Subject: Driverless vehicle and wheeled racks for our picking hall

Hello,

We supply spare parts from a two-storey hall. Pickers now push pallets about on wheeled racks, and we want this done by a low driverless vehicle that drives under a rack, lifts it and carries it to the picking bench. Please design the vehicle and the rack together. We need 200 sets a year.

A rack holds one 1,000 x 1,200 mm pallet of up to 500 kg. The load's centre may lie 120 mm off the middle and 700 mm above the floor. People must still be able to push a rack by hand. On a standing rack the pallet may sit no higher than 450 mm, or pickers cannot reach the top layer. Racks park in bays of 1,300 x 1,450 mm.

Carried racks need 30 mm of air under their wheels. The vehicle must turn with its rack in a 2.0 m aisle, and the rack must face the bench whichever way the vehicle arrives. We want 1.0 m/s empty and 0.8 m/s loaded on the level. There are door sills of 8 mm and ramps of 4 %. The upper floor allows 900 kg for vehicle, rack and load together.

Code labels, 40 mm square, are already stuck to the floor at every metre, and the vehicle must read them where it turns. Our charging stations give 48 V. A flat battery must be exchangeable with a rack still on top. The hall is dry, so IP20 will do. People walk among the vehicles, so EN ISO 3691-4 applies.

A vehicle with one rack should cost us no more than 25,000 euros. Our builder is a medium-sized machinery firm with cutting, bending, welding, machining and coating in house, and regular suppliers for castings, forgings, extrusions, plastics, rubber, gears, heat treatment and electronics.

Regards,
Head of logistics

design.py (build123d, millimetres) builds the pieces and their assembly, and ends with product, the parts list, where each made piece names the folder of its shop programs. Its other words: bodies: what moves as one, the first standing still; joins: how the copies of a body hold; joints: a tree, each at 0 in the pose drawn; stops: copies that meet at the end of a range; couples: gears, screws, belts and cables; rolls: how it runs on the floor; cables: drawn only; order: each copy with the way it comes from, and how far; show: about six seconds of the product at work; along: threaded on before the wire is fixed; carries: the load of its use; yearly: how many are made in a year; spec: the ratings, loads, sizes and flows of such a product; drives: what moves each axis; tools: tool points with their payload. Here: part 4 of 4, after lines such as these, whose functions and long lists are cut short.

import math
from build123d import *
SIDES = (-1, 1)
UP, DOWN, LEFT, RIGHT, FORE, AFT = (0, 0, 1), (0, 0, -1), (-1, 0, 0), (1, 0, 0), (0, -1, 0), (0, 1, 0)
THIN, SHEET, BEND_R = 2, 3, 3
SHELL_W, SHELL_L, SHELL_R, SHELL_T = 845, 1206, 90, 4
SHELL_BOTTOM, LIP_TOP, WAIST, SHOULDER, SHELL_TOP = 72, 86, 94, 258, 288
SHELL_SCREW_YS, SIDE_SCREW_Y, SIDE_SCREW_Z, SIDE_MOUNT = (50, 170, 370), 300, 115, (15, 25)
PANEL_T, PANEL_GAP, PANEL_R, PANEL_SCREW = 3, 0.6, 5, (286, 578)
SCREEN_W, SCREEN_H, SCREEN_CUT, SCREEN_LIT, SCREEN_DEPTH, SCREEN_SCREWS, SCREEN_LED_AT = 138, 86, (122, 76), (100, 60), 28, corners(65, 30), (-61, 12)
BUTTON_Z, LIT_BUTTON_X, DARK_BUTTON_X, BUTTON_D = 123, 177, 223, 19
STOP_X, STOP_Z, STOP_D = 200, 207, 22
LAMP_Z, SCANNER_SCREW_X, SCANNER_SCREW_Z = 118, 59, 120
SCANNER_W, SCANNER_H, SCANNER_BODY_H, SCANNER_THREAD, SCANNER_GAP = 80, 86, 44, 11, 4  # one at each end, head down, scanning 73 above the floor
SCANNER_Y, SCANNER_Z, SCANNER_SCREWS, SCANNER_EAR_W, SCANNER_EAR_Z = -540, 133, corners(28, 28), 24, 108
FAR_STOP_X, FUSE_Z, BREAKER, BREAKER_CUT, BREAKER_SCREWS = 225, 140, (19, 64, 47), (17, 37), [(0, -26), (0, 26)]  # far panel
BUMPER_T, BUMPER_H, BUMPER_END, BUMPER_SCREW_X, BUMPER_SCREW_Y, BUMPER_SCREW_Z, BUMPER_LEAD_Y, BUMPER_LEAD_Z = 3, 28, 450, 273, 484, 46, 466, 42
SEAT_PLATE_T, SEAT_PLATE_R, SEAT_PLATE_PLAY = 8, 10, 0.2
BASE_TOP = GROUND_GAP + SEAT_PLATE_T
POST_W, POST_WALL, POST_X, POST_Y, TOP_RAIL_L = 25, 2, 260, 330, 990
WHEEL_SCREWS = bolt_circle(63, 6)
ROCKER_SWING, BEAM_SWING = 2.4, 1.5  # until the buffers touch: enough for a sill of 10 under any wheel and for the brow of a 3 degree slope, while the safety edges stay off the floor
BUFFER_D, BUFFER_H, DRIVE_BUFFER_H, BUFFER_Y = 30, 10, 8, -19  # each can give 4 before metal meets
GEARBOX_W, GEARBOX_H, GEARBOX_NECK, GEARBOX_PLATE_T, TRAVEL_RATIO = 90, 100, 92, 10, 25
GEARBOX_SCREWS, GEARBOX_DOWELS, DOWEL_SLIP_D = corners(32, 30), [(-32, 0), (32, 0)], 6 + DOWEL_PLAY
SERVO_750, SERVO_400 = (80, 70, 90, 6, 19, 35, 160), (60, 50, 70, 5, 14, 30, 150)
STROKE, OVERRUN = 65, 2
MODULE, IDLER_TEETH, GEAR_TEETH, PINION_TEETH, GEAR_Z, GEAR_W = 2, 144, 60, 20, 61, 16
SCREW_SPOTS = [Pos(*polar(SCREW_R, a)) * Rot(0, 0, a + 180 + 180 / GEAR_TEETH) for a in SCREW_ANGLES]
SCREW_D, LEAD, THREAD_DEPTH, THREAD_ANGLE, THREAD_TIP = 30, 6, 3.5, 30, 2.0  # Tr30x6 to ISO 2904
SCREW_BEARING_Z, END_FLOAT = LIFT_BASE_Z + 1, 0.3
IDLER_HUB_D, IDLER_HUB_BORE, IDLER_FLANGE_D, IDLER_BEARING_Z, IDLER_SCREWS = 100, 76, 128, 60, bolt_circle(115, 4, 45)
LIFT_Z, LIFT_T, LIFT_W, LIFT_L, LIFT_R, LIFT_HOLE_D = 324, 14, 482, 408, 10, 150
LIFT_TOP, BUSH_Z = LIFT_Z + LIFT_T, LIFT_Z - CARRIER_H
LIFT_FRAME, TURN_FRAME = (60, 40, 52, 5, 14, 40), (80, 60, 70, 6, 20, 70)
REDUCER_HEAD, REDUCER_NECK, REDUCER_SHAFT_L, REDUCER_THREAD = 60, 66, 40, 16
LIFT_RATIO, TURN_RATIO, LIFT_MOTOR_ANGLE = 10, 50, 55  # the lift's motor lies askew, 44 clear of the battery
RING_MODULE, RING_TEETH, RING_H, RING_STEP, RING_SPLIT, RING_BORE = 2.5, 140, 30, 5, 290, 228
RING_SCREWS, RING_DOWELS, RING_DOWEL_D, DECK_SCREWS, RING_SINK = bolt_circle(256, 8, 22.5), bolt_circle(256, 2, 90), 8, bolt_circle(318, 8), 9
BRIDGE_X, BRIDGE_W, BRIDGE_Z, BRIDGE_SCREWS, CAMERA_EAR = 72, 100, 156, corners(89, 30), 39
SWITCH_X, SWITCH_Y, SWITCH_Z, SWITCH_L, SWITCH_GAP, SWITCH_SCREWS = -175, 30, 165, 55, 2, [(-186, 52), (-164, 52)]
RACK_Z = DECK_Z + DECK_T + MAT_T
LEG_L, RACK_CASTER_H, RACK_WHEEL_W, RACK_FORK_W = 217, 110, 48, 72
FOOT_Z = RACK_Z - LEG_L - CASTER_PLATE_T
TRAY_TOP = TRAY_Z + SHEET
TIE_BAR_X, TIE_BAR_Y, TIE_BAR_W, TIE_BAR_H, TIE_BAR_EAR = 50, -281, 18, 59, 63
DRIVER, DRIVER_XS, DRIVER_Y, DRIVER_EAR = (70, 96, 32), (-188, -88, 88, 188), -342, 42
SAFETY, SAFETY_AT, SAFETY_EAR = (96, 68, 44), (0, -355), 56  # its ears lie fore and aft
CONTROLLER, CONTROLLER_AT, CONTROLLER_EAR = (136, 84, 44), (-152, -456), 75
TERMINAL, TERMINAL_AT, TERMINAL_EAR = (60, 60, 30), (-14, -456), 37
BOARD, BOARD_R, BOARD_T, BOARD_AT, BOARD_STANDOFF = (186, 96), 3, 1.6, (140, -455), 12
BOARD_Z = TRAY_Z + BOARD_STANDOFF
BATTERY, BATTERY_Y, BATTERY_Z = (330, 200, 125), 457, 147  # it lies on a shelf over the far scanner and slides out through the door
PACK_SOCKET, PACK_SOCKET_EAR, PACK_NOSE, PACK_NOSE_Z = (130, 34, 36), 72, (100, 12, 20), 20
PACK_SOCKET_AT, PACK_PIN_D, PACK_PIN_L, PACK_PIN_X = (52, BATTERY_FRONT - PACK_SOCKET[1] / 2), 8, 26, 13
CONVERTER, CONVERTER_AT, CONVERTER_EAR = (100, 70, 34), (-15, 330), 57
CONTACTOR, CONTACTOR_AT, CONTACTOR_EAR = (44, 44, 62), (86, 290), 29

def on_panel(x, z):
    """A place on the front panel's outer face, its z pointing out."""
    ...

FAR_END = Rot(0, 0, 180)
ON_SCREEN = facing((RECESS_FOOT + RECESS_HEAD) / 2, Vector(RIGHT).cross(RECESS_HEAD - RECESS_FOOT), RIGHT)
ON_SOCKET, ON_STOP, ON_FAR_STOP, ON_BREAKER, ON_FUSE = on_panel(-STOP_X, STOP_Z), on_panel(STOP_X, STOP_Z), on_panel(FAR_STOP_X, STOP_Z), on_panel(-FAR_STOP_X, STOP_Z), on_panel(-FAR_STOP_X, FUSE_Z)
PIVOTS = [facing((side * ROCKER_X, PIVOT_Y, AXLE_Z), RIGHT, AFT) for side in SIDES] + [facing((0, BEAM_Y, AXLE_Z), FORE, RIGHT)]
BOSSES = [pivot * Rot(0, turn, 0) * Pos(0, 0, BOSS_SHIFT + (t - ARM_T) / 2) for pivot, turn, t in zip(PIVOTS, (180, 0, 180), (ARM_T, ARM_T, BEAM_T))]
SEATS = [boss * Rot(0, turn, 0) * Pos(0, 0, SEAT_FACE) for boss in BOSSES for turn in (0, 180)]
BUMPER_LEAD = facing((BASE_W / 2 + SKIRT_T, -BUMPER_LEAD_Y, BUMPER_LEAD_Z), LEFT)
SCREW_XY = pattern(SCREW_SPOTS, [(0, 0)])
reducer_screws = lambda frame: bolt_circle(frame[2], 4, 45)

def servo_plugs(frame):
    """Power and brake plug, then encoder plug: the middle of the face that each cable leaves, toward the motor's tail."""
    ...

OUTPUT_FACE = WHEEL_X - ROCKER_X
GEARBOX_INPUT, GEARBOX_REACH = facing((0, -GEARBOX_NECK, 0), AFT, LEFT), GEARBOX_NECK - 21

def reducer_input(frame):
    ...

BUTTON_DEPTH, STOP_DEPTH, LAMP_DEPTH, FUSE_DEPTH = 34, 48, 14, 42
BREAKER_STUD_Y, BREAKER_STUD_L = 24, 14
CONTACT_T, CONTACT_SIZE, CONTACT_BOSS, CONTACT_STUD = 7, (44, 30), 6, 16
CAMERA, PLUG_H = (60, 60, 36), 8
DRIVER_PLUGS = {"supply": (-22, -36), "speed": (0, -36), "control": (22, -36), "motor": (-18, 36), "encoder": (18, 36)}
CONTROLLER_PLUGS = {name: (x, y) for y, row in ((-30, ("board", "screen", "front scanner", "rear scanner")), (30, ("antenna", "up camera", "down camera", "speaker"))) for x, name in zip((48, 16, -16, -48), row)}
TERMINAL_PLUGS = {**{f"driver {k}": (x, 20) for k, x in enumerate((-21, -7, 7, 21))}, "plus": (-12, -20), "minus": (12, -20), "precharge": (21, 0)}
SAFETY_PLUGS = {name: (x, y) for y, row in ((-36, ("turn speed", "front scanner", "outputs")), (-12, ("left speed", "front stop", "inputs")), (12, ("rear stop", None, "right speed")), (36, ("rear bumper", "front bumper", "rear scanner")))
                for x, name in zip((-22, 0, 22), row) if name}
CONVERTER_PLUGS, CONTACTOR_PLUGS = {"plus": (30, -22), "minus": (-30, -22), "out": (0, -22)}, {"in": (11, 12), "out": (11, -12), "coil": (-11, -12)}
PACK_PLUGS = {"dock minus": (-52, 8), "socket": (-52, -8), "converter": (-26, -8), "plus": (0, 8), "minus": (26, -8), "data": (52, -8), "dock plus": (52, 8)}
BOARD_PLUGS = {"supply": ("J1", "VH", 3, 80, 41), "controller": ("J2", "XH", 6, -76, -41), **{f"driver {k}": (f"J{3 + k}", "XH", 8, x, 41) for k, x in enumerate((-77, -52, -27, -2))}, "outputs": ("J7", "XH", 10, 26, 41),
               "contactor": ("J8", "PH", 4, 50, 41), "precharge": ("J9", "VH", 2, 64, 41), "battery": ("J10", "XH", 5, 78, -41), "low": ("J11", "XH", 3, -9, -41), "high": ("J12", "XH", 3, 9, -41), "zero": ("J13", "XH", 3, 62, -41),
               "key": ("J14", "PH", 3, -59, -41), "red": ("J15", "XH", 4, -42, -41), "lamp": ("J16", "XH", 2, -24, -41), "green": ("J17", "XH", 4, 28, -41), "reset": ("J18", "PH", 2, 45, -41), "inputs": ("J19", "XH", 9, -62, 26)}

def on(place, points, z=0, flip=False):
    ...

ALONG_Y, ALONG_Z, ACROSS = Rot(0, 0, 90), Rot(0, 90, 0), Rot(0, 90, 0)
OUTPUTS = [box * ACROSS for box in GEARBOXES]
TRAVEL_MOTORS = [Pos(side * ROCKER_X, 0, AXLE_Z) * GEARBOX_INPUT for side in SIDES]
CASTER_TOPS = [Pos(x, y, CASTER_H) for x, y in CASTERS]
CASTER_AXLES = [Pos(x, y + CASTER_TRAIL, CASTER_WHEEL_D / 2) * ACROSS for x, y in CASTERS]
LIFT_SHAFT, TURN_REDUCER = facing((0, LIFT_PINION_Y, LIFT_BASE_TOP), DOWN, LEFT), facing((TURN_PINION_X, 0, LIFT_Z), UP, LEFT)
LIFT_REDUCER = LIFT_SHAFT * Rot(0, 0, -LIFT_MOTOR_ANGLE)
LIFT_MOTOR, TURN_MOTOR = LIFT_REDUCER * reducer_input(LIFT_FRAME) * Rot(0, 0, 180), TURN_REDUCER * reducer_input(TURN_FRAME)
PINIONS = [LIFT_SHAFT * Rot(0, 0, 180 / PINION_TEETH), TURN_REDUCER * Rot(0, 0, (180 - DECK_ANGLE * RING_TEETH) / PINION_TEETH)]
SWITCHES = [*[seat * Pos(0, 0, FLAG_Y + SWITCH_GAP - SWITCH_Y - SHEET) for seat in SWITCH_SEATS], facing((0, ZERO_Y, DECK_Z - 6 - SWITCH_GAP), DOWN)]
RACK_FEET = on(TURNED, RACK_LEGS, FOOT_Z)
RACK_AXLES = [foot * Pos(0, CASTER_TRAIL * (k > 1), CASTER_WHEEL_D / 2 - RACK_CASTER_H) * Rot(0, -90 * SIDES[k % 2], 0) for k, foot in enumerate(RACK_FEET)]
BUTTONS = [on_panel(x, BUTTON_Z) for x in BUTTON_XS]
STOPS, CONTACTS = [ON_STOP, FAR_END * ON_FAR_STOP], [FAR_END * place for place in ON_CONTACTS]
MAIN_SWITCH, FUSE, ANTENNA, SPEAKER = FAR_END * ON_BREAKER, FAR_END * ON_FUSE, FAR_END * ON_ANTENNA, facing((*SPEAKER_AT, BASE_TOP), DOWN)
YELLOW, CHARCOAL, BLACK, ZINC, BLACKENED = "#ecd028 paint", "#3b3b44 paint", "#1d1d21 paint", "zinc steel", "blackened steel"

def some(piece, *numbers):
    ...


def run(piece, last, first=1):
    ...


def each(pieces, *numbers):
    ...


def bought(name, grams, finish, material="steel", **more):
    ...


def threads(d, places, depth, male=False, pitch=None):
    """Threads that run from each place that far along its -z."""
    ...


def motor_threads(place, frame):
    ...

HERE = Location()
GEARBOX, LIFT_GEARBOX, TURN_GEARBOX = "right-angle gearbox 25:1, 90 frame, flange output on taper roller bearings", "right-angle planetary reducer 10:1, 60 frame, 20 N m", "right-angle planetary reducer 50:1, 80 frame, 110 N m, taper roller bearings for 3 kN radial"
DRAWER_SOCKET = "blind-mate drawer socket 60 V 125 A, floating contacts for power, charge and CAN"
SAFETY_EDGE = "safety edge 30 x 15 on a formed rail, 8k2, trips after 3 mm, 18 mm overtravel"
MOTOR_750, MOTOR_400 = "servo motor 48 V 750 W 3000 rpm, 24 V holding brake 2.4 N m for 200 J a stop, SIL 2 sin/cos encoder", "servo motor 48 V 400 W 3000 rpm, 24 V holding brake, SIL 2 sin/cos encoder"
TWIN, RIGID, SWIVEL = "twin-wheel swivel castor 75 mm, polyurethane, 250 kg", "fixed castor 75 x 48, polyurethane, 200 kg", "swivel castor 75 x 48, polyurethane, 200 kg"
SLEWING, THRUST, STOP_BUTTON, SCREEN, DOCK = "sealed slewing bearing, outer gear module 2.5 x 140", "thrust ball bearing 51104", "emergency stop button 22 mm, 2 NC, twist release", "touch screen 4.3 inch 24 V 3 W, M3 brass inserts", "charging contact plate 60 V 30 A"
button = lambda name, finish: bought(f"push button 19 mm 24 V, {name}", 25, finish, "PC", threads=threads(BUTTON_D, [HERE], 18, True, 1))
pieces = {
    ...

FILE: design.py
    "Pivot bush": bought("wrapped flanged plain bush ISO 3547, 25 x 28 x 16.5, steel-backed bronze with PTFE, 250 MPa static", 19, "bronze", "bronze"),
    "Thrust bearing seat": bought(THRUST, 25, "steel"),
    "Thrust bearing washer": bought(THRUST, 15, "steel"),
    "Bore circlip": bought("flat-wire circlip for a 125 bore, 3.5 x 2", 20, BLACKENED, "spring steel", flexible=True),
    "Shaft circlip": bought("flat-wire circlip for a 90 shaft, 3.5 x 2", 15, BLACKENED, "spring steel", flexible=True),
    "Key": bought("parallel key DIN 6885 A 5 x 5 x 20", 4, "steel"),
    "Linear bushing": bought("linear ball bushing with flange and pilot LMKP25UU", 340, "steel"),
    "Screw seal": bought("shaft seal DIN 3760 A 30 x 42 x 7", 9, "black rubber", "rubber NBR"),
    "Slewing inner ring": bought(SLEWING, 5600, "steel"),
    "Slewing outer ring": bought(SLEWING, 6700, BLACKENED, threads=threads(8, on(HERE, DECK_SCREWS, RING_STEP + RING_H), 20)),
    **{piece: bought(f"rubber buffer {BUFFER_D} x {height}, 70 Shore, with stud M6 x {stud}", 20, "black rubber", "rubber NR", threads=threads(6, [HERE], stud, True))
       for piece, height, stud in (("Buffer", BUFFER_H, 18), ("Drive buffer", DRIVE_BUFFER_H, SEAT_PLATE_T))},
    "Shell mount": bought("rubber mount 15 x 25, steel ends with M5 stud and M5 thread", 12, "black rubber", "rubber NR", threads=[*threads(5, [HERE], 8, True), *threads(5, [Pos(0, 0, SIDE_MOUNT[1])], 7)]),
    "Flank trim": bought("self-adhesive sponge rubber trim 14 x 10 with tongue", 45, "black rubber", "rubber EPDM"),
    "Grommet": bought("push-in cable grommet for a 10 hole", 1, "black rubber", "rubber EPDM"),
    "Gearbox": bought(GEARBOX, 3400, "#9aa0a6 paint", "aluminium", threads=[*threads(10, [p for turn in (0, 180) for p in on(Rot(0, turn, 0), GEARBOX_SCREWS, GEARBOX_H / 2)], 18), *motor_threads(GEARBOX_INPUT, SERVO_750)]),
    "Gearbox output": bought(GEARBOX, 1600, "steel", threads=threads(8, on(HERE, WHEEL_SCREWS, OUTPUT_FACE), 16)),
    "Gearbox input": bought(GEARBOX, 130, "steel"),
    **{f"{axis} reducer": bought(name, grams, "#9aa0a6 paint", "aluminium", threads=[*threads(frame[3], on(HERE, reducer_screws(frame)), REDUCER_THREAD), *motor_threads(reducer_input(frame), SERVO_400)])
       for axis, name, grams, frame in (("Lift", LIFT_GEARBOX, 1350, LIFT_FRAME), ("Turn", TURN_GEARBOX, 2700, TURN_FRAME))},
    **{f"{axis} reducer output": bought(name, grams, "steel", threads=threads(frame[3], [Pos(0, 0, REDUCER_SHAFT_L)], REDUCER_THREAD))
       for axis, name, grams, frame in (("Lift", LIFT_GEARBOX, 280, LIFT_FRAME), ("Turn", TURN_GEARBOX, 520, TURN_FRAME))},
    "Lift reducer input": bought(LIFT_GEARBOX, 100, "steel"),
    "Turn reducer input": bought(TURN_GEARBOX, 100, "steel"),
    "Travel motor": bought(MOTOR_750, 2600, "black paint", "aluminium"),
    "Travel rotor": bought(MOTOR_750, 800, "steel"),
    "Deck motor": bought(MOTOR_400, 1400, "black paint", "aluminium"),
    "Deck rotor": bought(MOTOR_400, 400, "steel"),
    "Caster top": bought(TWIN, 600, ZINC),
    "Caster fork": bought(TWIN, 500, ZINC),
    "Caster axle": bought(TWIN, 100, ZINC),
    "Caster wheel": bought(TWIN, 450, "#34343a plastic", "TPU"),
    "Rigid caster fork": bought(RIGID, 700, "black paint"),
    "Rigid caster axle": bought(RIGID, 100, ZINC),
    "Rigid caster wheel": bought(RIGID, 500, "#a3303c plastic", "TPU"),
    "Swivel caster top": bought(SWIVEL, 600, "black paint"),
    "Swivel caster fork": bought(SWIVEL, 520, "black paint"),
    "Swivel caster axle": bought(SWIVEL, 100, ZINC),
    "Swivel caster wheel": bought(SWIVEL, 500, "#a3303c plastic", "TPU"),
    "Battery": bought("slide-in LiFePO4 battery pack 48 V 30 Ah, 60 A, 120 A for 10 s, with two handles, BMS protection, thermistor, and a blind-mate plug with CAN and charge contacts that are dead without a charger", 16000, "#27497a paint"),
    "Pack socket": bought(DRAWER_SOCKET, 200, "black plastic", "PBT-GF30 V0"),
    "Pack contact": bought(DRAWER_SOCKET, 11, "copper", "copper"),
    "Fuse holder": bought("panel fuse holder M12 with screw cap and a 6.3 x 32 fuse 10 A 125 V DC", 15, "black plastic", "PA6-GF30 V0", threads=threads(12, [HERE], 14, True, 1)),
    "Contactor": bought("DC contactor 48 V 100 A, 200 A for 60 s, with mirror contact, coil 24 V 6 W", 230, "black plastic", "PBT-GF30 V0"),
    "Converter": bought("DC/DC converter 48 V to 24 V 10 A, fused input", 420, "aluminium", "aluminium"),
    "Terminal block": bought("two-pole distribution terminal block 58 V 125 A with MIDI fuses 2 x 40 A and 2 x 30 A, and a blade fuse 5 A", 190, "grey plastic", "PA6 V0"),
    "Servo driver": bought("servo driver 48 V 25 A, 60 A peak, 24 V logic supply, CANopen, two STO inputs, quick-stop input, sin/cos encoder output, brake switch with a supply input of its own", 380, "#30343a paint", "aluminium"),
    "Safety controller": bought("programmable safety controller 24 V 5 W, PL e, with speed, direction and position monitor for three sin/cos encoders (SS1, SLS, SDI), 20 safe inputs, two 8k2 edge inputs, "
                                "five tested outputs 2 A, five pairs of field-select outputs, CANopen", 420, "#e0c020 plastic", "PC-ABS V0"),
    "Controller": bought("navigation controller 24 V 15 W with gyroscope, Wi-Fi, CAN and Ethernet", 750, "aluminium", "aluminium"),
    "Camera": bought("code reading camera 24 V 3 W with ring light, sealed to IP65", 180, "black paint", "aluminium"),
    "Laser scanner": bought("safety laser scanner 24 V 4 W, IEC 61496 type 3, PL d, 275 degrees, 3 m, 75 ms, two OSSD outputs, 32 switched field sets on five input pairs, Ethernet", 600, "#15151a paint", "aluminium",
                            threads=threads(5, on(HERE, SCANNER_SCREWS), SCANNER_THREAD)),
    "Proximity switch": bought("inductive proximity switch M12 x 1, 24 V PNP, 4 mm", 30, "nickel", "brass", threads=threads(12, [Rot(180, 0, 0)], SWITCH_L - 8, True, 1)),
    "Touch screen": bought(SCREEN, 230, "#2b2b32 plastic", "ABS", threads=threads(3, on(HERE, SCREEN_SCREWS, flip=True), 5)),
    "Screen glass": bought(SCREEN, 20, "#f4f8ff plastic", "PC"),
    "Key switch": bought("key switch 19 mm 24 V, black, 1 NO + 1 NC, key trapped when turned", 30, "#1a1a1e plastic", "PC", threads=threads(BUTTON_D, [HERE], 18, True, 1)),
    "Dark button": button("black", "#1a1a1e plastic"),
    "Red button": button("red ring lamp", "#ff4a3c plastic"),
    "Green button": button("green ring lamp", "#5cf0d2 plastic"),
    "Button nut": bought("panel nut M19 x 1", 4, "nickel", "brass", threads=threads(BUTTON_D, [Pos(0, 0, 4)], 4, pitch=1)),
    "Stop button": bought(STOP_BUTTON, 40, "#22222a plastic", "PA6 V0", threads=threads(STOP_D, [HERE], 16, True, 1)),
    "Stop button head": bought(STOP_BUTTON, 12, "#cf3445 plastic", "PA6 V0"),
    "Main switch": bought("hydraulic-magnetic circuit breaker and battery isolator 80 V DC 80 A, lever, M6 studs, M3 brass inserts", 110, "#22222a plastic", "PBT-GF30 V0", threads=threads(3, on(HERE, BREAKER_SCREWS, -PANEL_T), 7)),
    "Collar nut": bought("panel nut M22 x 1", 3, "black plastic", "PA6", threads=threads(STOP_D, [Pos(0, 0, 6)], 6, pitch=1)),
    "Status lamp": bought("LED status lamp 24 V 0.5 W, blue", 10, "#4a6cc0 plastic", "PC", threads=threads(12, [HERE], LAMP_DEPTH, True, 1)),
    "Charging socket": bought("two-pole charging socket 60 V 20 A, flanged", 30, "#14142a plastic", "PA6 V0"),
    "Contact block": bought(DOCK, 32, "black plastic", "PA6-GF30 V0"),
    "Contact plate": bought(DOCK, 53, "copper", "copper", threads=threads(6, [HERE], CONTACT_STUD, True)),
    "Speaker": bought("speaker 8 ohm 5 W, 64 mm", 110, "black plastic", "ABS"),
    "Antenna": bought("Wi-Fi puck antenna, M12 stud", 30, "black plastic", "ABS", threads=threads(12, [HERE], 14, True, 1)),
    "Blind plug": bought("push-in blind plug for a 40 hole", 10, "black rubber", "rubber EPDM"),
    "Bumper": bought(SAFETY_EDGE, 220, "#2c2c30 rubber", "rubber EPDM"),
    "Bumper rail": bought(SAFETY_EDGE, 230, "#2c2c30 paint", "aluminium"),
}

# ================================================================ the product: bodies, joins and joints

HANDS = ("left", "right")
fours = lambda piece, k: run(piece, 4 * k, 4 * k - 3)
twos = lambda piece, k: run(piece, 2 * k, 2 * k - 1)
RACK_FRAME = [*run("Rack side rail", 2), *run("Rack end beam", 2), "Rack centre rail-1", *run("Rack cross member", 6), *run("Rack leg", 4), *run("Corner plate", 8), *run("Foot plate", 4)]

bodies = {"chassis": ["Base plate-1"]}
for k, hand in enumerate(HANDS, 1):
    bodies[f"{hand} rocker"] = [*each(["Rocker", "Gearbox plate", "Pivot boss", "Pivot pin", "Gearbox", "Travel motor"], k), *twos("Gearbox dowel", k), *fours("Gearbox screw", k), *fours("Travel motor screw", k),
                                *each(["Caster plate", "Caster top"], k + 2), *fours("Caster screw", k + 2)]
    bodies[f"{hand} wheel"] = [*each(["Gearbox output", "Wheel hub", "Wheel tread"], k), *run("Wheel screw", 6 * k, 6 * k - 5)]
    bodies[f"{hand} rotor"] = each(["Travel rotor", "Gearbox input"], k)
bodies["cross beam"] = ["Cross beam-1", "Pivot boss-3", "Pivot pin-3", *each(["Caster plate", "Caster top"], 1, 2), *run("Caster screw", 8)]
for k in range(1, 5):
    bodies[f"caster fork {k}"] = each(["Caster fork", "Caster axle"], k)
    bodies[f"caster wheel {k}"] = some("Caster wheel", k)
    bodies[f"screw {k}"] = [*each(["Lift screw", "Key", "Screw gear", "Screw bearing inner ring", "Thrust bearing washer", "End washer", "End screw"], k)]
bodies["idler"] = each(["Idler gear", "Idler bearing outer ring", "Bore circlip"])
PINION_HOLDERS = {"Lift": each(["Pinion washer", "Pinion screw"]), "Turn": each(["End washer", "End screw"], 5)}
for k, axis in enumerate(("Lift", "Turn"), 1):
    bodies[f"{axis.lower()} pinion"] = [*each([f"{axis} pinion", f"{axis} reducer output"]), *PINION_HOLDERS[axis]]
    bodies[f"{axis.lower()} rotor"] = [f"Deck rotor-{k}", f"{axis} reducer input-1"]
bodies["lift"] = [*each(["Lift plate", "Switch flag", "Slewing inner ring", "Turn reducer"]), *each(["Lift skirt", "Bushing carrier", "Linear bushing", "Flag screw", "Ring dowel"], 1, 2), *run("Lift skirt screw", 8), *run("Lift nut", 4), *run("Nut screw", 16),
                  *run("Bushing screw", 8), *run("Ring screw", 8), *run("Turn reducer screw", 4), "Deck motor-2", *fours("Deck motor screw", 2), "Proximity switch-3", "Switch nut-3"]
bodies["turntable"] = [*each(["Slewing outer ring", "Deck", "Deck mat", "Zero screw"]), *run("Deck screw", 8)]
bodies["rack"] = [*RACK_FRAME, *run("Caster screw", 32, 17), *each(["Rigid caster fork", "Rigid caster axle", "Swivel caster top"], 1, 2)]
for k in (1, 2):
    bodies[f"rack fork {k}"] = each(["Swivel caster fork", "Swivel caster axle"], k)
    bodies[f"rack wheel {k}"] = some("Rigid caster wheel", k)
    bodies[f"rack wheel {k + 2}"] = some("Swivel caster wheel", k)


def joined(how, these, those):
    """Each of these to the one of those in the same place, or to the only one."""
    return [[a, those[k % len(those)], how] for k, a in enumerate(these)]


twice = lambda names: [name for name in names for _ in SIDES]
PIVOT_SEATS = [*run("Bearing seat", 4), *run("Beam seat", 2)]
joins = [
    # MIG fillet welds, stitched along the base plate and all round the plates that are let into it; the screen recess is TIG welded and dressed
    *joined("weld", [*run("Drive plate", 2), "Beam plate-1"], ["Base plate-1"]),
    *joined("weld", [*run("Rail", 2), *twice(run("Skirt", 2))], run("Drive plate", 2)),
    *joined("weld", run("Cross tube", 2), ["Beam plate-1"]),
    *joined("weld", [*run("Rail", 2), *run("Cross tube", 3), "Tray tube-1", *run("Outrigger", 2), *run("Post", 4), "Slot wall-1", *run("Skirt", 2), "Camera well-1"], ["Base plate-1"]),
    *joined("weld", run("Battery stop", 2), ["Battery shelf-1"]),
    *joined("weld", [*twice([*run("Cross tube", 3), "Tray tube-1"]), *run("Outrigger", 2), *run("Lift pad", 4)], run("Rail", 2)),
    *joined("weld", run("Post", 4), run("Top rail", 2)),
    *joined("weld", run("Gear fence", 4), ["Rail-2", "Rail-1", "Cross tube-3", "Tray tube-1"]),
    *joined("weld", [*run("Gearbox plate", 2), *some("Caster plate", 3, 4)], run("Rocker", 2)),
    *joined("weld", run("Caster plate", 2), ["Cross beam-1"]),
    *joined("weld", run("Screen cheek", 2), ["Screen plate-1"]),
    *joined("weld", [*run("Screen cheek", 2), "Screen plate-1"], ["Front panel-1"]),
    *joined("weld", [*twice(run("Rack end beam", 2)), *run("Rack cross member", 6), *run("Rack leg", 4), *run("Corner plate", 8, 5)], run("Rack side rail", 2)),
    *joined("weld", [*run("Rack end beam", 2), *run("Rack cross member", 6)], ["Rack centre rail-1"]),
    *joined("weld", run("Corner plate", 4), twice(run("Rack end beam", 2))),
    *joined("weld", [*run("Corner plate", 8), *run("Foot plate", 4)], run("Rack leg", 4)),
    *joined("weld", run("Pivot boss", 3), [*run("Rocker", 2), "Cross beam-1"]),
    *joined("press", run("Pivot pin", 3), run("Pivot boss", 3)),
    *joined("press", run("Pivot bush", 6), PIVOT_SEATS),
    *joined("press", run("Screw bearing inner ring", 4) + run("Thrust bearing washer", 4) + run("Key", 4), run("Lift screw", 4)),
    *joined("press", run("Screw bearing outer ring", 4) + run("Screw seal", 4), run("Screw housing", 4)),
    ["Idler bearing inner ring-1", "Idler hub-1", "press"], ["Idler bearing outer ring-1", "Idler gear-1", "press"],
    ["Bore circlip-1", "Idler gear-1", "snap"], ["Shaft circlip-1", "Idler hub-1", "snap"],
    *joined("press", run("Gearbox dowel", 4), twice(run("Gearbox", 2))),
    *joined("press", run("Ring dowel", 2), ["Slewing inner ring-1"]),
    *joined("press", run("Seat dowel", 6), twice([*run("Drive plate", 2), "Beam plate-1"])),

    *joined("crimp", run("Rivet nut", 22), [*some("Top rail", 1, 2) * 3, *some("Top rail", 2, 1) * 3, *run("Rail", 2) * 2, *twice(["Tray tube-1"]), *some("Post", 2, 4, 3, 1)]),
    *joined("crimp", run("Buffer rivet nut", 4), [*run("Outrigger", 2), *run("Rail", 2)]),
    *joined("press", run("Clinch nut", 42), [*["Tray-1"] * 16, *["Camera bridge-1"] * 4, *twice(run("Scanner bracket", 2)), *["Rear panel-1"] * 8, *["Battery shelf-1"] * 2, *["Base plate-1"] * 8]),
    *joined("press", run("Base clinch nut", 6), ["Base plate-1"]),
    *joined("press", run("Socket clinch nut", 2), ["Front panel-1"]),
    *joined("press", run("Grommet", 2), run("Skirt", 2)),
    *joined("press", run("Blind plug", 2), run("Shell half", 2)),
    *joined("press", run("Board standoff", 6), ["Tray-1"]),
    *joined("overmould", run("Wheel tread", 2), run("Wheel hub", 2)),
    *joined("glue", run("Rail strip", 2), run("Top rail", 2)),
    ["Deck mat-1", "Deck-1", "glue"], ["Door pad-1", "Battery door-1", "glue"],
    *joined("glue", run("Flank trim", 4), twice(run("Shell half", 2))),
]


def z_of(place):
    return tuple(round(c, 6) for c in Plane(place).z_dir)


def hinge(name, carrier, place, axis=None, **more):
    return {"name": name, "type": "hinge", "on": carrier, "moves": name, "at": tuple(place.position), "axis": axis or z_of(place), **more}


ARMS = ("left rocker", "right rocker", "cross beam")
RACK_DROP = FOOT_Z - RACK_CASTER_H  # how far the deck sinks until the rack stands on its own casters
joints = [
    # The floor sets the three arms of the suspension
    *[hinge(name, "chassis", boss, z_of(pivot), range=[-swing, swing], holds_by="load") for name, pivot, boss, swing in zip(ARMS, PIVOTS, BOSSES, (ROCKER_SWING, ROCKER_SWING, BEAM_SWING))],
    *[hinge(f"{hand} wheel", f"{hand} rocker", out * Pos(0, 0, OUTPUT_FACE), RIGHT) for hand, out in zip(HANDS, OUTPUTS)],
    *[hinge(f"{hand} rotor", f"{hand} rocker", motor) for hand, motor in zip(HANDS, TRAVEL_MOTORS)],
    *[hinge(f"caster fork {k}", carrier, top * Pos(0, 0, -15)) for k, (carrier, top) in enumerate(zip((ARMS[2], ARMS[2], *ARMS[:2]), CASTER_TOPS), 1)],
    *[hinge(f"caster wheel {k}", f"caster fork {k}", axle) for k, axle in enumerate(CASTER_AXLES, 1)],
    {"name": "lift", "type": "slide", "on": "chassis", "moves": "lift", "at": (0, 0, LIFT_Z), "axis": UP, "range": [-STROKE - OVERRUN, OVERRUN]},
    *[hinge(f"screw {k}", "chassis", spot * Pos(0, 0, SCREW_BEARING_Z)) for k, spot in enumerate(SCREW_SPOTS, 1)],
    hinge("idler", "chassis", Pos(0, 0, IDLER_BEARING_Z)),
    hinge("lift pinion", "chassis", LIFT_REDUCER, UP),
    hinge("lift rotor", "chassis", LIFT_MOTOR),
    hinge("turntable", "lift", Pos(0, 0, LIFT_TOP + RING_H / 2)),
    hinge("turn pinion", "lift", TURN_REDUCER),
    hinge("turn rotor", "lift", TURN_MOTOR),
    {"name": "rack", "type": "slide", "on": "turntable", "moves": "rack", "at": (0, 0, RACK_Z), "axis": UP, "range": [0, STROKE + OVERRUN - RACK_DROP], "lifts_off": True, "loose": True},
    *[hinge(f"rack fork {k}", "rack", foot * Pos(0, 0, -15)) for k, foot in enumerate(RACK_FEET[2:], 1)],
    *[hinge(f"rack wheel {k}", "rack" if k < 3 else f"rack fork {k - 2}", axle) for k, axle in enumerate(RACK_AXLES, 1)],
]
stops = [
    *[{"joint": f"{hand} rocker", "at": angle, "between": pair} for k, hand in enumerate(HANDS, 1) for angle, pair in ((ROCKER_SWING, [f"Gearbox-{k}", f"Drive buffer-{k}"]), (-ROCKER_SWING, [f"Rocker-{k}", f"Buffer-{k}"]))],
    *[{"joint": "cross beam", "at": angle, "between": ["Cross beam-1", buffer]} for angle, buffer in ((BEAM_SWING, "Buffer-3"), (-BEAM_SWING, "Buffer-4"))],
    {"joint": "lift", "at": OVERRUN, "between": ["Bushing carrier-1", "Stop washer-1"]},
    {"joint": "lift", "at": -STROKE - OVERRUN, "between": ["Linear bushing-1", "Guide post-1"]},
]
couples = [
    *[{"follows": f"{hand} rotor", "drive": f"{hand} wheel", "ratio": side * TRAVEL_RATIO, "between": each(["Gearbox input", "Gearbox output"], k), "unit": True} for k, (hand, side) in enumerate(zip(HANDS, SIDES), 1)],
    {"follows": "screw 1", "drive": "lift", "ratio": -360 / LEAD, "between": ["Lift screw-1", "Lift nut-1"]},
    {"follows": "idler", "drive": "screw 1", "ratio": -GEAR_TEETH / IDLER_TEETH, "between": ["Idler gear-1", "Screw gear-1"]},
    *[{"follows": f"screw {k}", "drive": "idler", "ratio": -IDLER_TEETH / GEAR_TEETH, "between": [f"Screw gear-{k}", "Idler gear-1"]} for k in (2, 3, 4)],
    {"follows": "lift pinion", "drive": "idler", "ratio": -IDLER_TEETH / PINION_TEETH, "between": ["Lift pinion-1", "Idler gear-1"]},
    {"follows": "lift rotor", "drive": "lift pinion", "ratio": LIFT_RATIO, "between": ["Lift reducer input-1", "Lift reducer output-1"], "unit": True},
    {"follows": "turn pinion", "drive": "turntable", "ratio": -RING_TEETH / PINION_TEETH, "between": ["Turn pinion-1", "Slewing outer ring-1"]},
    {"follows": "turn rotor", "drive": "turn pinion", "ratio": TURN_RATIO, "between": ["Turn reducer input-1", "Turn reducer output-1"], "unit": True},
]
# The drivers limit the current to the peaks. The vehicle speeds up at 0.5 m/s2 to 1.26 m/s empty and 0.9 m/s with the lift up, either way; sills and slopes it takes at 0.3 m/s.
drives = [
    *[{"joint": f"{hand} wheel", "by": each(["Travel motor", "Travel rotor"], k), "rated": 54, "peak": 150, "speed": 720, "brake": True} for k, hand in enumerate(HANDS, 1)],
    {"joint": "lift", "by": ["Deck motor-1", "Deck rotor-1"], "rated": 11000, "peak": 17000, "speed": 10, "brake": True},
    {"joint": "turntable", "by": ["Deck motor-2", "Deck rotor-2"], "rated": 250, "peak": 400, "speed": 51, "brake": True},
]

# ================================================================ the product: order of assembly


def put(names, way=UP, travel=60, **more):
    """way: where it comes from, as a direction or as the z of a place."""
    return {"put": [names] if isinstance(names, str) else names, "from": z_of(way) if isinstance(way, Location) else way, "travel": travel, **more}


def aside(name, steps, way=UP, travel=300, **more):
    """Built on the bench, then put in as one."""
    return [{"group": name, "steps": steps}, put(f"@{name}", way, travel, **more) if "path" not in more else {"put": [f"@{name}"], **more}]


def back(way):
    return tuple(-c for c in (z_of(way) if isinstance(way, Location) else way))


def pivot_steps(k):
    way = BOSSES[k - 1]
    return [put(f"Pivot boss-{k}", way), put(f"Pivot pin-{k}", way, 110),
            *[step for n in (2 * k - 1, 2 * k) for step in aside(f"bushed seat {n}", [{"put": [PIVOT_SEATS[n - 1]]}, put(f"Pivot bush-{n}", back(SEATS[n - 1]), 20)], SEATS[n - 1], 30)]]


def scanner_steps(k, inward, outward):
    return [*aside(f"scanner {k}", [{"put": [f"Scanner bracket-{k}"]}, put(twos("Clinch nut", 10 + k), inward, 15), put(f"Laser scanner-{k}", DOWN), put(fours("Scanner screw", k), UP, 20)], (0, -SIDES[k - 1], 0), 260),
            put(twos("Scanner bracket screw", k), outward, 15)]


def caster_steps(parts, n, screws):
    return [put(each(parts, n), DOWN), put(fours("Caster screw", screws), DOWN, 20)]


def rocker_steps(k):
    out = OUTPUTS[k - 1]
    return aside(f"{HANDS[k - 1]} drive", [
        {"put": [f"Rocker-{k}"]}, put([f"Gearbox plate-{k}", f"Caster plate-{k + 2}"], DOWN, 110), *pivot_steps(k),
        *aside(f"{HANDS[k - 1]} gearmotor", [{"put": each(["Gearbox", "Gearbox output", "Gearbox input"], k)}, put(twos("Gearbox dowel", k), UP, 20), put(each(["Travel motor", "Travel rotor"], k), FORE), put(fours("Travel motor screw", k), FORE, 30)], DOWN, 130),
        put(fours("Gearbox screw", k), UP, 40),
        *aside(f"{HANDS[k - 1]} tyre", [{"put": [f"Wheel hub-{k}"]}, put(f"Wheel tread-{k}", out)], out, 60), put(run("Wheel screw", 6 * k, 6 * k - 5), out),
        *caster_steps(TWIN_PARTS, k + 2, k + 2),
    ], path=[(0, 0, 80), (SIDES[k - 1] * 35, 0, 0), (0, 0, 30), (SIDES[k - 1] * 200, 0, 0)])


def reducer_steps(axis, k, motor, way):
    return aside(f"{axis.lower()} gearmotor", [{"put": each([f"{axis} reducer", f"{axis} reducer output", f"{axis} reducer input"])}, put(each(["Deck motor", "Deck rotor"], k), back(motor)), put(fours("Deck motor screw", k), back(motor), 30)], way, 120)


def pinion_steps(axis, k):
    return [put(name, PINIONS[k - 1]) for name in (f"{axis} pinion-1", *PINION_HOLDERS[axis])]


def screw_steps(k):
    spot = SCREW_SPOTS[k - 1]
    return aside(f"lift screw {k}", [
        {"put": [f"Screw housing-{k}"]}, put(each(["Screw bearing inner ring", "Screw bearing outer ring"], k), DOWN, 30),
        # The thrust bearing's washer is pressed on to the bare screw; the seal goes over the thread on a sleeve.
        *aside(f"thrust screw {k}", [{"put": [f"Lift screw-{k}"]}, put(each(["Thrust bearing seat", "Thrust bearing washer"], k), DOWN, 70)], UP, 80),
        put(f"Screw seal-{k}", UP, 180), put(f"Key-{k}", spot * ACROSS, 20)], UP, 80)


TWIN_PARTS = ("Caster top", "Caster fork", "Caster axle", "Caster wheel")
OUT, IN = ON_STOP, back(ON_STOP)
FAR_OUT, FAR_IN = MAIN_SWITCH, back(MAIN_SWITCH)
order = [
    {"put": ["Base plate-1"]}, put([*run("Clinch nut", 42, 35), *run("Base clinch nut", 6)], DOWN, 15), put([*run("Drive plate", 2), "Beam plate-1"]),
    put("Camera well-1"), put(run("Rail", 2)), put([*run("Cross tube", 3), "Tray tube-1", "Slot wall-1", *run("Outrigger", 2)]), put(run("Lift pad", 4)), put(run("Gear fence", 4)), put(run("Post", 4)), put(run("Top rail", 2)),
    put("Skirt-1", FORE, 520), put("Skirt-2", AFT, 520),
    put([*run("Rivet nut", 18), *run("Buffer rivet nut", 4)], UP, 20), put(run("Rivet nut", 20, 19), RIGHT, 20), put(run("Rivet nut", 22, 21), LEFT, 20), put("Grommet-1", LEFT, 20), put("Grommet-2", RIGHT, 20),
    put(some("Shell mount", 1, 4), LEFT, 20), put(some("Shell mount", 2, 3), RIGHT, 20), put([*run("Buffer", 4), *run("Drive buffer", 2)], UP, 25), put(run("Seat dowel", 6), DOWN, 20),
    *rocker_steps(1), *rocker_steps(2),
    *aside("caster beam", [{"put": ["Cross beam-1"]}, put(run("Caster plate", 2), DOWN), *pivot_steps(3), *caster_steps(TWIN_PARTS, 1, 1), *caster_steps(TWIN_PARTS, 2, 2)], path=[(0, 0, 80), (0, -280, 0)]),
    put(run("Seat screw", 8), UP, 270), put(run("Beam seat screw", 8), UP, 120), put(run("Wheel guard", 2), UP, 200), put(run("Guard screw", 4), UP, 20),
    put("Cable trough-1", RIGHT, 160), put("Cable trough-2", LEFT, 160), put(twos("Trough screw", 1), RIGHT, 20), put(twos("Trough screw", 2), LEFT, 20),
    *aside("lift unit", [
        {"put": ["Lift base-1"]}, put("Idler hub-1"), *[step for k in range(1, 5) for step in screw_steps(k)], put(run("Flange screw", 20), UP, 30),
        *reducer_steps("Lift", 1, LIFT_MOTOR, UP), put(run("Lift reducer screw", 4), DOWN, 30), put(run("Guide post", 2), UP, 30),
        *aside("idler wheel", [{"put": ["Idler gear-1"]}, put(each(["Idler bearing inner ring", "Idler bearing outer ring"]), DOWN, 40), put("Bore circlip-1", DOWN, 20)], DOWN, 50), put("Shaft circlip-1", DOWN, 20),
        put(run("Screw gear", 4), DOWN, 50), put([*run("End washer", 4), *run("Post washer", 2)], DOWN, 40), put([*run("End screw", 4), *run("Post screw", 2)], DOWN, 40), *pinion_steps("Lift", 1),
        *aside("cameras", [{"put": ["Camera bridge-1"]}, put(some("Clinch nut", 17, 18), UP, 15), put(some("Clinch nut", 19, 20), DOWN, 15), put("Camera-1", DOWN, 110), put(twos("Camera screw", 1), DOWN, 20), put("Camera-2"), put(twos("Camera screw", 2), UP, 20)], UP, 220),
        put("Switch bracket-1", UP, 220), put(run("Bracket screw", 6), UP, 20),
        put(run("Proximity switch", 2), AFT, 30), put(run("Switch nut", 2), AFT, 45),
        *[put(f"Lift nut-{k}", UP, 60, lead=LEAD, at=(*xy, LIFT_Z)) for k, xy in enumerate(SCREW_XY, 1)],
        *aside("lift carriage", [
            {"put": ["Lift plate-1"]}, put(run("Bushing carrier", 2), DOWN), put(run("Linear bushing", 2), DOWN), put(run("Bushing screw", 8), DOWN, 70), put("Switch flag-1", DOWN), put(run("Flag screw", 2), DOWN, 20),
            *reducer_steps("Turn", 2, TURN_MOTOR, DOWN), put(run("Turn reducer screw", 4), UP, 30), put("Proximity switch-3", DOWN), put("Switch nut-3", DOWN, 25)], UP, 160),
        # Levelling: the carriage rests on the posts' shoulders, the brake holds the gears, and each nut is turned up by hand until its flange meets the plate; then its screws go in through the slots.
        put(run("Nut screw", 16), UP, 30), put(run("Stop washer", 2)), put(run("Stop screw", 2)),
        *aside("slewing ring", [{"put": each(["Slewing inner ring", "Slewing outer ring"])}, put(run("Ring dowel", 2), DOWN, 20)], UP, 60), put(run("Ring screw", 8)), *pinion_steps("Turn", 2),
        put("Lift skirt-1", RIGHT, 260), put("Lift skirt-2", LEFT, 260), put(fours("Lift skirt screw", 1), FORE, 20), put(fours("Lift skirt screw", 2), AFT, 20),
    ], UP, 260), put(run("Lift base screw", 4), UP, 30),
    *aside("electronics", [
        {"put": ["Tray-1"]}, put([*run("Board standoff", 6), *run("Clinch nut", 16)], DOWN, 20), put([*run("Servo driver", 4), *each(["Safety controller", "Controller", "Terminal block", "Safety board", "Tie bar"])]), put(run("Unit screw", 16), UP, 20), put(run("Board screw", 6), UP, 20),
    ], UP, 340), put([*run("Tray screw", 2), *run("Tray tube screw", 2)], UP, 25),
    put(each(["Converter", "Contactor", "Speaker"]), UP, 340), put([*run("Unit screw", 20, 17), *run("Speaker screw", 4)], UP, 20),
    *aside("battery bay", [{"put": ["Battery shelf-1"]}, put(run("Battery stop", 2)), put(run("Clinch nut", 34, 33), DOWN, 15), put(["Pack socket-1", *run("Pack contact", 2)]), put(run("Unit screw", 22, 21), UP, 20)]), put(run("Shelf screw", 4), UP, 20),
    *aside("front end", [
        {"put": ["Front panel-1"]}, put(run("Socket clinch nut", 2), IN, 15), *aside("screen recess", [{"put": ["Screen plate-1"]}, put("Screen cheek-1", LEFT, 20), put("Screen cheek-2", RIGHT, 20)], FORE, 80),
        put(each(["Touch screen", "Screen glass"]), ON_SCREEN), put(run("Screen screw", 4), back(ON_SCREEN), 15),
        put(each(["Key switch", "Dark button", "Red button", "Green button", "Status lamp", "Charging socket"]), OUT), put(each(["Stop button", "Stop button head"]), OUT),
        put([*run("Button nut", 4), "Collar nut-1", "Thin nut-1"], IN, 55), put(run("Socket screw", 2), OUT, 15),
        *scanner_steps(1, IN, OUT)]),
    *aside("far end", [
        {"put": ["Rear panel-1"]}, put(run("Clinch nut", 32, 25), FAR_IN, 15), put("Antenna-1"), put("Thin nut-2", DOWN, 20), put(["Stop button-2", "Stop button head-2"], FAR_OUT), put("Fuse holder-1", FAR_OUT), put(["Collar nut-2", "Thin nut-3"], FAR_IN, 55),
        put("Main switch-1", FAR_IN, 30), *[put(each(["Contact block", "Contact plate"], k), FAR_OUT) for k in (1, 2)], put(run("Contact nut", 2), FAR_IN, 20), put([*run("Contact screw", 4), *run("Main switch screw", 2)], FAR_OUT, 20),
        *scanner_steps(2, FAR_IN, FAR_OUT)]),
    put(run("Panel screw", 4), UP, 20),
    put(each(["Bumper rail", "Bumper"], 1), FORE, 180), put(each(["Bumper rail", "Bumper"], 2), AFT, 180),
    put(run("Bumper screw", 3), FORE, 20), put(run("Bumper screw", 8, 6), AFT, 20), put(some("Bumper screw", 4, 10), LEFT, 20), put(some("Bumper screw", 5, 9), RIGHT, 20),
    put(run("Rail strip", 2)),
    # For service the deck comes off first, at any height of the lift; that opens the nuts' grease cups and the shell's screws.
    put(run("Shell half", 2), UP, 300), put(run("Blind plug", 2), UP, 20), put(run("Flank trim", 4), DOWN, 20),
    put(run("Shell screw", 12), UP, 25), put(some("Side screw", 1, 4), LEFT, 20), put(some("Side screw", 2, 3), RIGHT, 20),
    *aside("top plate", [{"put": ["Deck-1"]}, put("Deck mat-1"), put("Zero screw-1", DOWN, 20)], UP, 60), put(run("Deck screw", 8), UP, 30),
    *aside("caster rack", [
        {"put": ["Rack centre rail-1"]}, put([*run("Rack cross member", 6), *run("Rack end beam", 2)]), put(run("Rack side rail", 2)), put(run("Rack leg", 4), DOWN), put(run("Foot plate", 4), DOWN),
        put(run("Corner plate", 4), UP, 150), put(run("Corner plate", 8, 5), UP, 150),
        *[step for k in (1, 2) for step in caster_steps(("Rigid caster fork", "Rigid caster axle", "Rigid caster wheel"), k, k + 4)],
        *[step for k in (1, 2) for step in caster_steps(("Swivel caster top", "Swivel caster fork", "Swivel caster axle", "Swivel caster wheel"), k, k + 6)],
    ], UP, 350),
    # The pack goes in last and comes out first: four screws, with covers, deck and rack in place and no power needed.
    put("Battery-1", AFT, 300), *aside("door", [{"put": ["Battery door-1"]}, put("Door pad-1", FAR_IN)], FAR_OUT, 80), put(run("Door screw", 4), FAR_OUT, 15),
]

# ================================================================ the product: cables
# 48 V, 60 A, 115 A for 3 s: pack > its socket > main switch, an 80 A breaker on the far panel that cuts every load > contactor > terminal block (10 mm2) > a fuse to each of four servo drivers; the minus runs straight to the terminal block.
#   Drivers 1 and 4 (40 A fuse, 2 x 4 mm2): left and right travel motor, 19 A, 57 A for 3 s. Drivers 2 and 3 (30 A fuse, 2 x 2.5 mm2): turning and lift motor, 10 A, 30 A for 3 s. The controller keeps their sum under 115 A.
#   These fuses blow only with a failed driver, and lie beside the drivers. Each motor has a cable for its three phases and brake, and one for its encoder.
#   The dock contacts and the charging socket go to the pack's protected charge contacts, 30 A and 20 A. The pack reports charge, current, temperature and a plugged-in charger over CAN (J10); charging ends at 95 %, which leaves room for braking.
#   The travel motors' loops are tied to the top rails, those of the lift to the tie bar, the long runs into the troughs; the ties are left off
# 48 V, 3 A: main switch > 10 A fuse, changed from outside > converter, and on from its input to the board (J1). Relay K1 leads it through 47 ohms (J9) into the drivers' 4 mF, at 1.2 A; a second later the board lets the contactor close.
# 24 V, 10 A: converter > safety board J1 (self-resetting fuse 5 A) > safety controller (J7) > both scanners; the drivers' logic (J3 to J6, with CAN); controller (J2, with CAN) > screen, both cameras, speaker and antenna.
# Safety controller. Wired straight to it: both stop buttons (two channels each), both safety edges, both scanners (two OSSDs and five field-select pairs each), and the sin/cos outputs of drivers 1, 2 and 4, which give it
#   each wheel's speed and direction and the turntable's angle. Over the board (J19): lift low, lift high, turntable zero, both contacts of the key switch, the reset button, and CAN, on which it reports and is asked for a field.
#   Its five tested outputs (J7) run apart over the board, whose processor can hold none of them on: RUN, STO A and STO B to every driver, the brakes' supply (1.4 A) and the contactor's coil (J8).
# Fields: it selects them from speed, direction, lift and turntable, for the scanner that leads, and stops the vehicle if it runs faster than the field allows. Each covers 0.15 s of reaction, the ramp and 150 to spare.
#   Lift low, to 1.26 m/s: 1000 beyond the safety edge, 1100 wide. Lift low, to 0.3 m/s: 250 long and 850 wide, which passes between the rack's casters, 990 apart.
#   Lift not low, rack squared lengthwise or crosswise, to 0.9 m/s: 700 beyond the rack, 150 past each side of it, within 70 degrees of straight ahead; the rack's own wheels hang at 72 degrees or more.
#   Turning, both scanners: 24 fields, one for each 7.5 degrees of the turntable, that reach 250 beyond the rack's sweep and are notched where its wheels hang. The flanks are not scanned, so the speaker warns,
#   no corner of rack or chassis may pass 0.3 m/s over the floor, and at a bend of the route the turntable runs against the chassis and the rack stands still.
#   Docking, only with the lift low: the far field is off at 0.1 m/s at most, from which the vehicle stops within the safety edge's overtravel.
# Every stop is SS1: RUN falls, and the drivers brake by their motors, at 1.2 m/s2 empty and 1.0 with the lift up, within the tyres' grip. STO and the brakes follow at standstill, or at once if the ramp is not kept.
#   The brakes so only hold, and each is tried against its motor at every start. If the power fails at full speed, each takes 160 J of its 200.
#   A scanner's stop does not latch: the contactor stays in, and the vehicle sounds and drives on by itself once the field has been clear for 2 s.
#   Stop buttons, safety edges and faults latch, and open the contactor after the ramp. The dark button (J18) resets them on being let go, if the mirror contact (J8) shows the contactor open;
#   the field need not be clear for that, and nothing moves until it is.
# Pushing by hand: the key switch (J14) is a two-channel input that switches nothing itself. Turned after 2 s of standstill, it makes the safety controller give the brakes' supply alone, with STO and the contactor off, and the board
#   has drivers 1 and 4 lift their brakes. Over 0.3 m/s, or on a stop button, they fall again; a key contact that is closed at any other time is a fault. A charger in the front socket gives the supply when the pack is flat.
# Inputs of the board: lift low, lift high and turntable zero (J11 to J13), the key, the lit buttons (J15, J17). Outputs: both ring lamps and the status lamp (J16).

RED, BLUE, ORANGE, GREY, GREEN, DARK = "red rubber", "#24408e rubber", "#e07818 rubber", "grey rubber", "#2f7d46 rubber", "black rubber"


def laid(d, body, *points):
    """A run through these corners, each bent to 3.6 diameters."""
    points = [Vector(p) for p in points]
    ways = [(b - a).normalized() for a, b in zip(points, points[1:])]
    stations = [(points[0], ways[0])]
    for corner, a, b in zip(points[1:], ways, ways[1:]):
        lead = 3.6 * d * math.tan(math.radians(a.get_angle(b)) / 2)
        stations += [(corner - a * lead, a), (corner + b * lead, b)]
    stations.append((points[-1], ways[-1]))
    return [[body, [round(c, 1) for c in p], [round(c, 3) for c in way]] for p, way in stations]


def cable(d, finish, *points, moving=None):
    """moving: the body and the points of the end that travels; a free loop joins it to the run on the chassis."""
    return {"d": d, "finish": finish, "through": (laid(d, *moving) if moving else []) + laid(d, "chassis", *points)}


def plugs(at, z, places):
    return {name: Vector(at[0] + x, at[1] + y, z + PLUG_H) for name, (x, y) in places.items()}


def rise(plug, z):
    return [plug, (plug.X, plug.Y, z)]


def drop(plug, z):
    return rise(plug, z)[::-1]


def link(d, finish, start, z, end, *between):
    """Up from one socket, across at that height, down into the other."""
    return cable(d, finish, *rise(start, z), *[(x, y, z) for x, y in between], *drop(end, z))


def trough(side, lane, rear, front):
    """Forward through a cable trough, in that lane; it turns in and out at y = rear and y = -front."""
    x = side * (POST_X + 22 + 11 * lane)
    return [(side * 215, rear), (x, rear), (x, -front), (side * 215, -front)]


def behind(place, depth, reach=22, x=0):
    return [(place * Pos(x, 0, -z)).position for z in (depth, depth + reach)]


def motor_lead(motor, frame, k, reach):
    return [(motor * Pos(servo_plugs(frame)[k]) * Pos(0, 0, -z)).position for z in (0, reach)]


pack = plugs(PACK_SOCKET_AT, BATTERY_Z + PACK_SOCKET[2], PACK_PLUGS)
contactor, converter = plugs(CONTACTOR_AT, BASE_TOP + CONTACTOR[2], CONTACTOR_PLUGS), plugs(CONVERTER_AT, BASE_TOP + CONVERTER[2], CONVERTER_PLUGS)
terminal, controller = plugs(TERMINAL_AT, TRAY_TOP + TERMINAL[2], TERMINAL_PLUGS), plugs(CONTROLLER_AT, TRAY_TOP + CONTROLLER[2], CONTROLLER_PLUGS)
driver, safety = [plugs((x, DRIVER_Y), TRAY_TOP + DRIVER[2], DRIVER_PLUGS) for x in DRIVER_XS], plugs(SAFETY_AT, TRAY_TOP + SAFETY[2], SAFETY_PLUGS)
board = plugs(BOARD_AT, BOARD_Z + BOARD_T - PLUG_H, {name: plug[-2:] for name, plug in BOARD_PLUGS.items()})
level = lambda points, z: [(x, y, z) for x, y in points]
TIED, LOW, MID, HIGH, OVER, TOP, UPPER = TRAY_TOP + TIE_BAR_H + SHEET + 3.5, 232, 241, 250, 259, 268, 275  # layers of the harness
FLANK_X, FLANK_Z, SCANNER_LEAD_Z = BATTERY[0] / 2 + 13, 213, SCANNER_Z - 20  # no cable lies in the pack's way out
STUD_END = PANEL_T + BREAKER[2] + BREAKER_STUD_L
line_stud, load_stud = (behind(MAIN_SWITCH * Pos(0, side * BREAKER_STUD_Y), STUD_END, 30) for side in SIDES[::-1])
load_lug, fuse_in, fuse_out = behind(MAIN_SWITCH * Pos(0, -BREAKER_STUD_Y - 3), STUD_END - 6)[0], behind(FUSE, FUSE_DEPTH)[0], behind(FUSE, FUSE_DEPTH - 6, x=5.5)[0]
dock_studs, lamp_lead = [behind(contact, CONTACT_STUD - 2)[0] for contact in CONTACTS], behind(on_panel(0, LAMP_Z), LAMP_DEPTH - 2, x=6)[0]
cables = [
    cable(7, RED, *rise(pack["plus"], TOP), *level([(205, pack["plus"].Y), (205, 445)], TOP), *line_stud[::-1]),
    cable(7, RED, load_stud[0], (FAR_STOP_X, contactor["in"].Y, load_stud[0].Z), *drop(contactor["in"], load_stud[0].Z)),
    link(7, RED, contactor["out"], LOW, terminal["plus"], (175, 290), *trough(1, 0, 372, 372)[:3], (215, -440), (30, -445)),
    link(7, BLUE, pack["minus"], MID, terminal["minus"], (180, pack["minus"].Y), (205, 420), *trough(1, 1, 420, 390)[1:3], (215, -460)),
    cable(4, RED, *rise(load_lug, FUSE_Z), fuse_in),
    cable(4, RED, fuse_out, *level([(200, fuse_out.Y), (200, 312)], FUSE_Z), *drop(converter["plus"], FUSE_Z)),
    link(4, BLUE, pack["converter"], FLANK_Z, converter["minus"]),
    link(6, RED, converter["out"], HIGH, board["supply"], (170, converter["out"].Y), (225, 362), *trough(1, 2, 362, 413)[1:3]),
    link(4, GREY, pack["data"], LOW, board["battery"], (FLANK_X, pack["data"].Y), (FLANK_X, 440), *trough(1, 3, 440, 495)[1:3]),
    *[cable(6, colour, *rise(pack[name], FLANK_Z), *level([(side * FLANK_X, pack[name].Y), (side * FLANK_X, stud.Y)], FLANK_Z), (side * FLANK_X, stud.Y, stud.Z), stud)
      for side, stud, name, colour in zip(SIDES[::-1], dock_studs, ("dock plus", "dock minus"), (RED, BLUE))],
    cable(7, DARK, *rise(pack["socket"], MID), *level([(-180, pack["socket"].Y), (-205, 398), *trough(-1, 3, 398, 500)[1:3]], MID), (-STOP_X, -515, 208), behind(ON_SOCKET, 26)[0]),
    *[link(d, DARK, terminal[f"driver {k}"], z, driver[k]["supply"], *bends) for k, (d, z, bends) in enumerate(((8, MID, []), (7, LOW, []), (7, LOW, []), (8, MID, [(140, -436)])))],
    link(4, RED, board["precharge"], 218, terminal["precharge"], (196, -452)),
    *[link(5, GREY, board[f"driver {k}"], z, driver[k]["control"], *bends) for k, (z, bends) in enumerate(((TOP, [(-60, -394)]), (OVER, [(40, -392), (-30, -392)]), (224, []), (224, [])))],
    link(6, GREY, board["outputs"], HIGH, safety["outputs"]),
    link(5, GREY, board["inputs"], MID, safety["inputs"], (75, -398)),
    *[link(4, GREEN, driver[k]["speed"], LOW, safety[f"{name} speed"], bend) for k, name, bend in ((0, "left", (-166, -366)), (1, "turn", (-66, -389)), (3, "right", (166, -343)))],
    *[cable(d, colour, (side * 266, y, 200), (side * 266, y, zs[side > 0]), *drop(driver[n][name], zs[side > 0]), moving=(f"{hand} rocker", *motor_lead(motor, SERVO_750, k, reach)))
      for side, hand, motor, n in zip(SIDES, HANDS, TRAVEL_MOTORS, (0, 3)) for k, (d, colour, name, reach, y, zs) in enumerate(((8, ORANGE, "motor", 44, -308, (236, 246)), (5, GREEN, "encoder", 2, -286, (HIGH, 228))))],
    *[cable(d, colour, *level([(40, y), (x, y)], z), *drop(driver[1][name], z), moving=("lift", *motor_lead(TURN_MOTOR, SERVO_400, k, reach)))
      for k, (d, colour, name, reach, x, y, z) in enumerate(((6, ORANGE, "motor", 70, -50, TIE_BAR_Y - 3, TIED), (5, GREEN, "encoder", 10, -30, TIE_BAR_Y + 3, TIED + 6)))],
    *[cable(d, colour, *motor_lead(LIFT_MOTOR, SERVO_400, k, reach), *level([(-215, y), *trough(-1, lane, y, front)[1:3], (driver[2][name].X, -354)], z), *drop(driver[2][name], z))
      for k, (d, colour, name, reach, y, lane, front, z) in enumerate(((6, ORANGE, "motor", 70, 368, 1, 366, HIGH), (5, GREEN, "encoder", 14, 378, 0, 356, MID)))],
    cable(4, GREY, *rise(contactor["coil"], MID), *level([(200, 265), (235, 384)], MID), *level([(262, 384), *trough(1, 4, 384, 450)[1:3]], HIGH), *drop(board["contactor"], HIGH)),
    cable(5, GREY, *behind(STOPS[0], STOP_DEPTH, 20), (170, -480, TOP), *drop(safety["front stop"], TOP)),
    cable(5, GREY, *behind(STOPS[1], STOP_DEPTH, 30), *level([*trough(-1, 2, 412, 388)[:3], (-240, -388)], HIGH), (-215, -388, OVER), (-150, -342, OVER), *drop(safety["rear stop"], OVER)),
    cable(4, DARK, BUMPER_LEAD.position, *[(368, -BUMPER_LEAD_Y, z) for z in (BUMPER_LEAD_Z, 214)], (230, -355, 214), (150, -330, TOP), *drop(safety["front bumper"], TOP)),
    cable(4, DARK, (FAR_END * BUMPER_LEAD).position, (-368, BUMPER_LEAD_Y, BUMPER_LEAD_Z), *level([(-368, BUMPER_LEAD_Y), *trough(-1, 4, 390, 362)[1:3], (-235, -362), (-190, -335)], LOW), (-150, -328, MID), *drop(safety["rear bumper"], MID)),
    *[cable(4, DARK, *behind(switch, -SWITCH_L, -22), (-232 + 6 * k, 100, z), (-232 + 6 * k, -230, z), (-215 + 10 * k, -275, UPPER), (board[name].X - 60, -440, UPPER), *drop(board[name], UPPER))
      for k, (switch, z, name) in enumerate(zip(SWITCHES, (SWITCH_Z, SWITCH_Z + 30), ("low", "high")))],
    cable(4, DARK, *level([(-10, TIE_BAR_Y - 4), (30, TIE_BAR_Y - 4)], TIED + 11), (70, -292, UPPER), *drop(board["zero"], UPPER), moving=("lift", *behind(SWITCHES[2], -SWITCH_L, -28), (-90, -190, 267), (-110, -215, 262))),
    *[cable(4, GREY, *behind(place, BUTTON_DEPTH, 24 + 6 * k), (place.position.X, -539 + 6 * k, 165), (board[name].X, -539 + 6 * k, 165), (board[name].X, -539 + 6 * k, 205), *drop(board[name], 205))
      for k, (place, name) in enumerate(zip(BUTTONS, ("key", "red")))],
    *[cable(4, GREY, *behind(place, BUTTON_DEPTH, 26), (board[name].X, -535, 196), *drop(board[name], 196)) for place, name in zip(BUTTONS[2:], ("green", "reset"))],
    cable(2.5, GREY, lamp_lead, (30, lamp_lead.Y, lamp_lead.Z), (30, lamp_lead.Y, 148), (board["lamp"].X, -524, 148), (board["lamp"].X, -524, 196), *drop(board["lamp"], 196)),
    link(4, GREY, board["controller"], HIGH, controller["board"], (20, -506)),
    cable(4, GREY, *behind(ON_SCREEN, SCREEN_DEPTH, 22, -35), (-75, -512, MID), *drop(controller["screen"], MID)),
    *[cable(d, DARK, *level([(side * SCANNER_W / 2, SCANNER_Y), (side * 110, SCANNER_Y)], SCANNER_LEAD_Z), (side * 130, SCANNER_Y - 6, z), *drop(unit["front scanner"], z)) for side, d, z, unit in ((-1, 4, LOW, controller), (1, 6, HIGH, safety))],
    *[cable(d, DARK, *level([(side * SCANNER_W / 2, -SCANNER_Y), (side * 80, -SCANNER_Y), (side * 80, y), (side * 237, y)], SCANNER_LEAD_Z),
            *level([(side * 237, y), *trough(side, lane, y, front)[1:3], (side * 240, -front)], MID), *bends, *drop(unit["rear scanner"], z))
      for side, d, y, lane, front, bends, z, unit in ((-1, 4, 388, 2, 486, [], MID, controller), (1, 6, 402, 0, 356, [(170, -322, OVER)], OVER, safety))],
    *[cable(4, DARK, (x, -CAMERA[1] / 2, z), (x, -120, z), (-38, -240, run_z), (-38, y, run_z), (-38, y, top), *drop(controller[name], top))
      for name, x, z, run_z, y, top in (("down camera", 0, BRIDGE_Z - 18, 182, -408, OVER), ("up camera", -20, BRIDGE_Z + 22, 192, -400, HIGH))],
    cable(3, DARK, *behind(ANTENNA, 14, SHELL_TOP - SHELL_T - 14 - HIGH), *level(trough(-1, 4, 450, 440)[1:3], HIGH), *drop(controller["antenna"], HIGH)),
    cable(4, GREY, *behind(SPEAKER, 24, 46), (-237, 434, 103), *level([(-237, 434), *trough(-1, 3, 434, 426)[1:3]], HIGH), *drop(controller["speaker"], HIGH)),
]

PAYLOAD, RACK_KG = 500, 49  # the payload lies on the rack

product = {
    "name": "Latent lifting AGV with caster rack",
    "yearly": 200,
    "pieces": pieces, "bodies": bodies, "joins": joins, "joints": joints, "stops": stops, "couples": couples, "drives": drives, "order": order, "cables": cables,
    "rolls": {"along": FORE, "wheels": [*[[f"{hand} wheel", f"Wheel tread-{k}"] for k, hand in enumerate(HANDS, 1)], *[[f"caster wheel {k}", f"Caster wheel-{k}"] for k in range(1, 5)]]},
    "tools": [{"on": "Deck-1", "at": (0, 0, RACK_Z), "payload_kg": PAYLOAD}],
    "carries": [{"on": [*run("Rack side rail", 2), "Rack centre rail-1", *run("Rack cross member", 6)], "newtons": round(PAYLOAD * 9.81, -1)}],
    "spec": {"grams": (220 + RACK_KG) * 1000, "volts": 48, "ip": 20},
    "show": [
        {"move": {"roll": 600}, "seconds": 1.5},
        {"move": {"turntable": 90}, "seconds": 1.8},
        {"move": {"lift": -RACK_DROP}, "seconds": 1},
        {"move": {"lift": -STROKE, "rack": STROKE - RACK_DROP}, "seconds": 0.6},
        {"move": {"lift": -RACK_DROP, "rack": 0}, "seconds": 0.6},
        {"move": {"lift": 0}, "seconds": 1},
        {"move": {"turntable": 0, "roll": 0}, "seconds": 1.8},
    ],
}
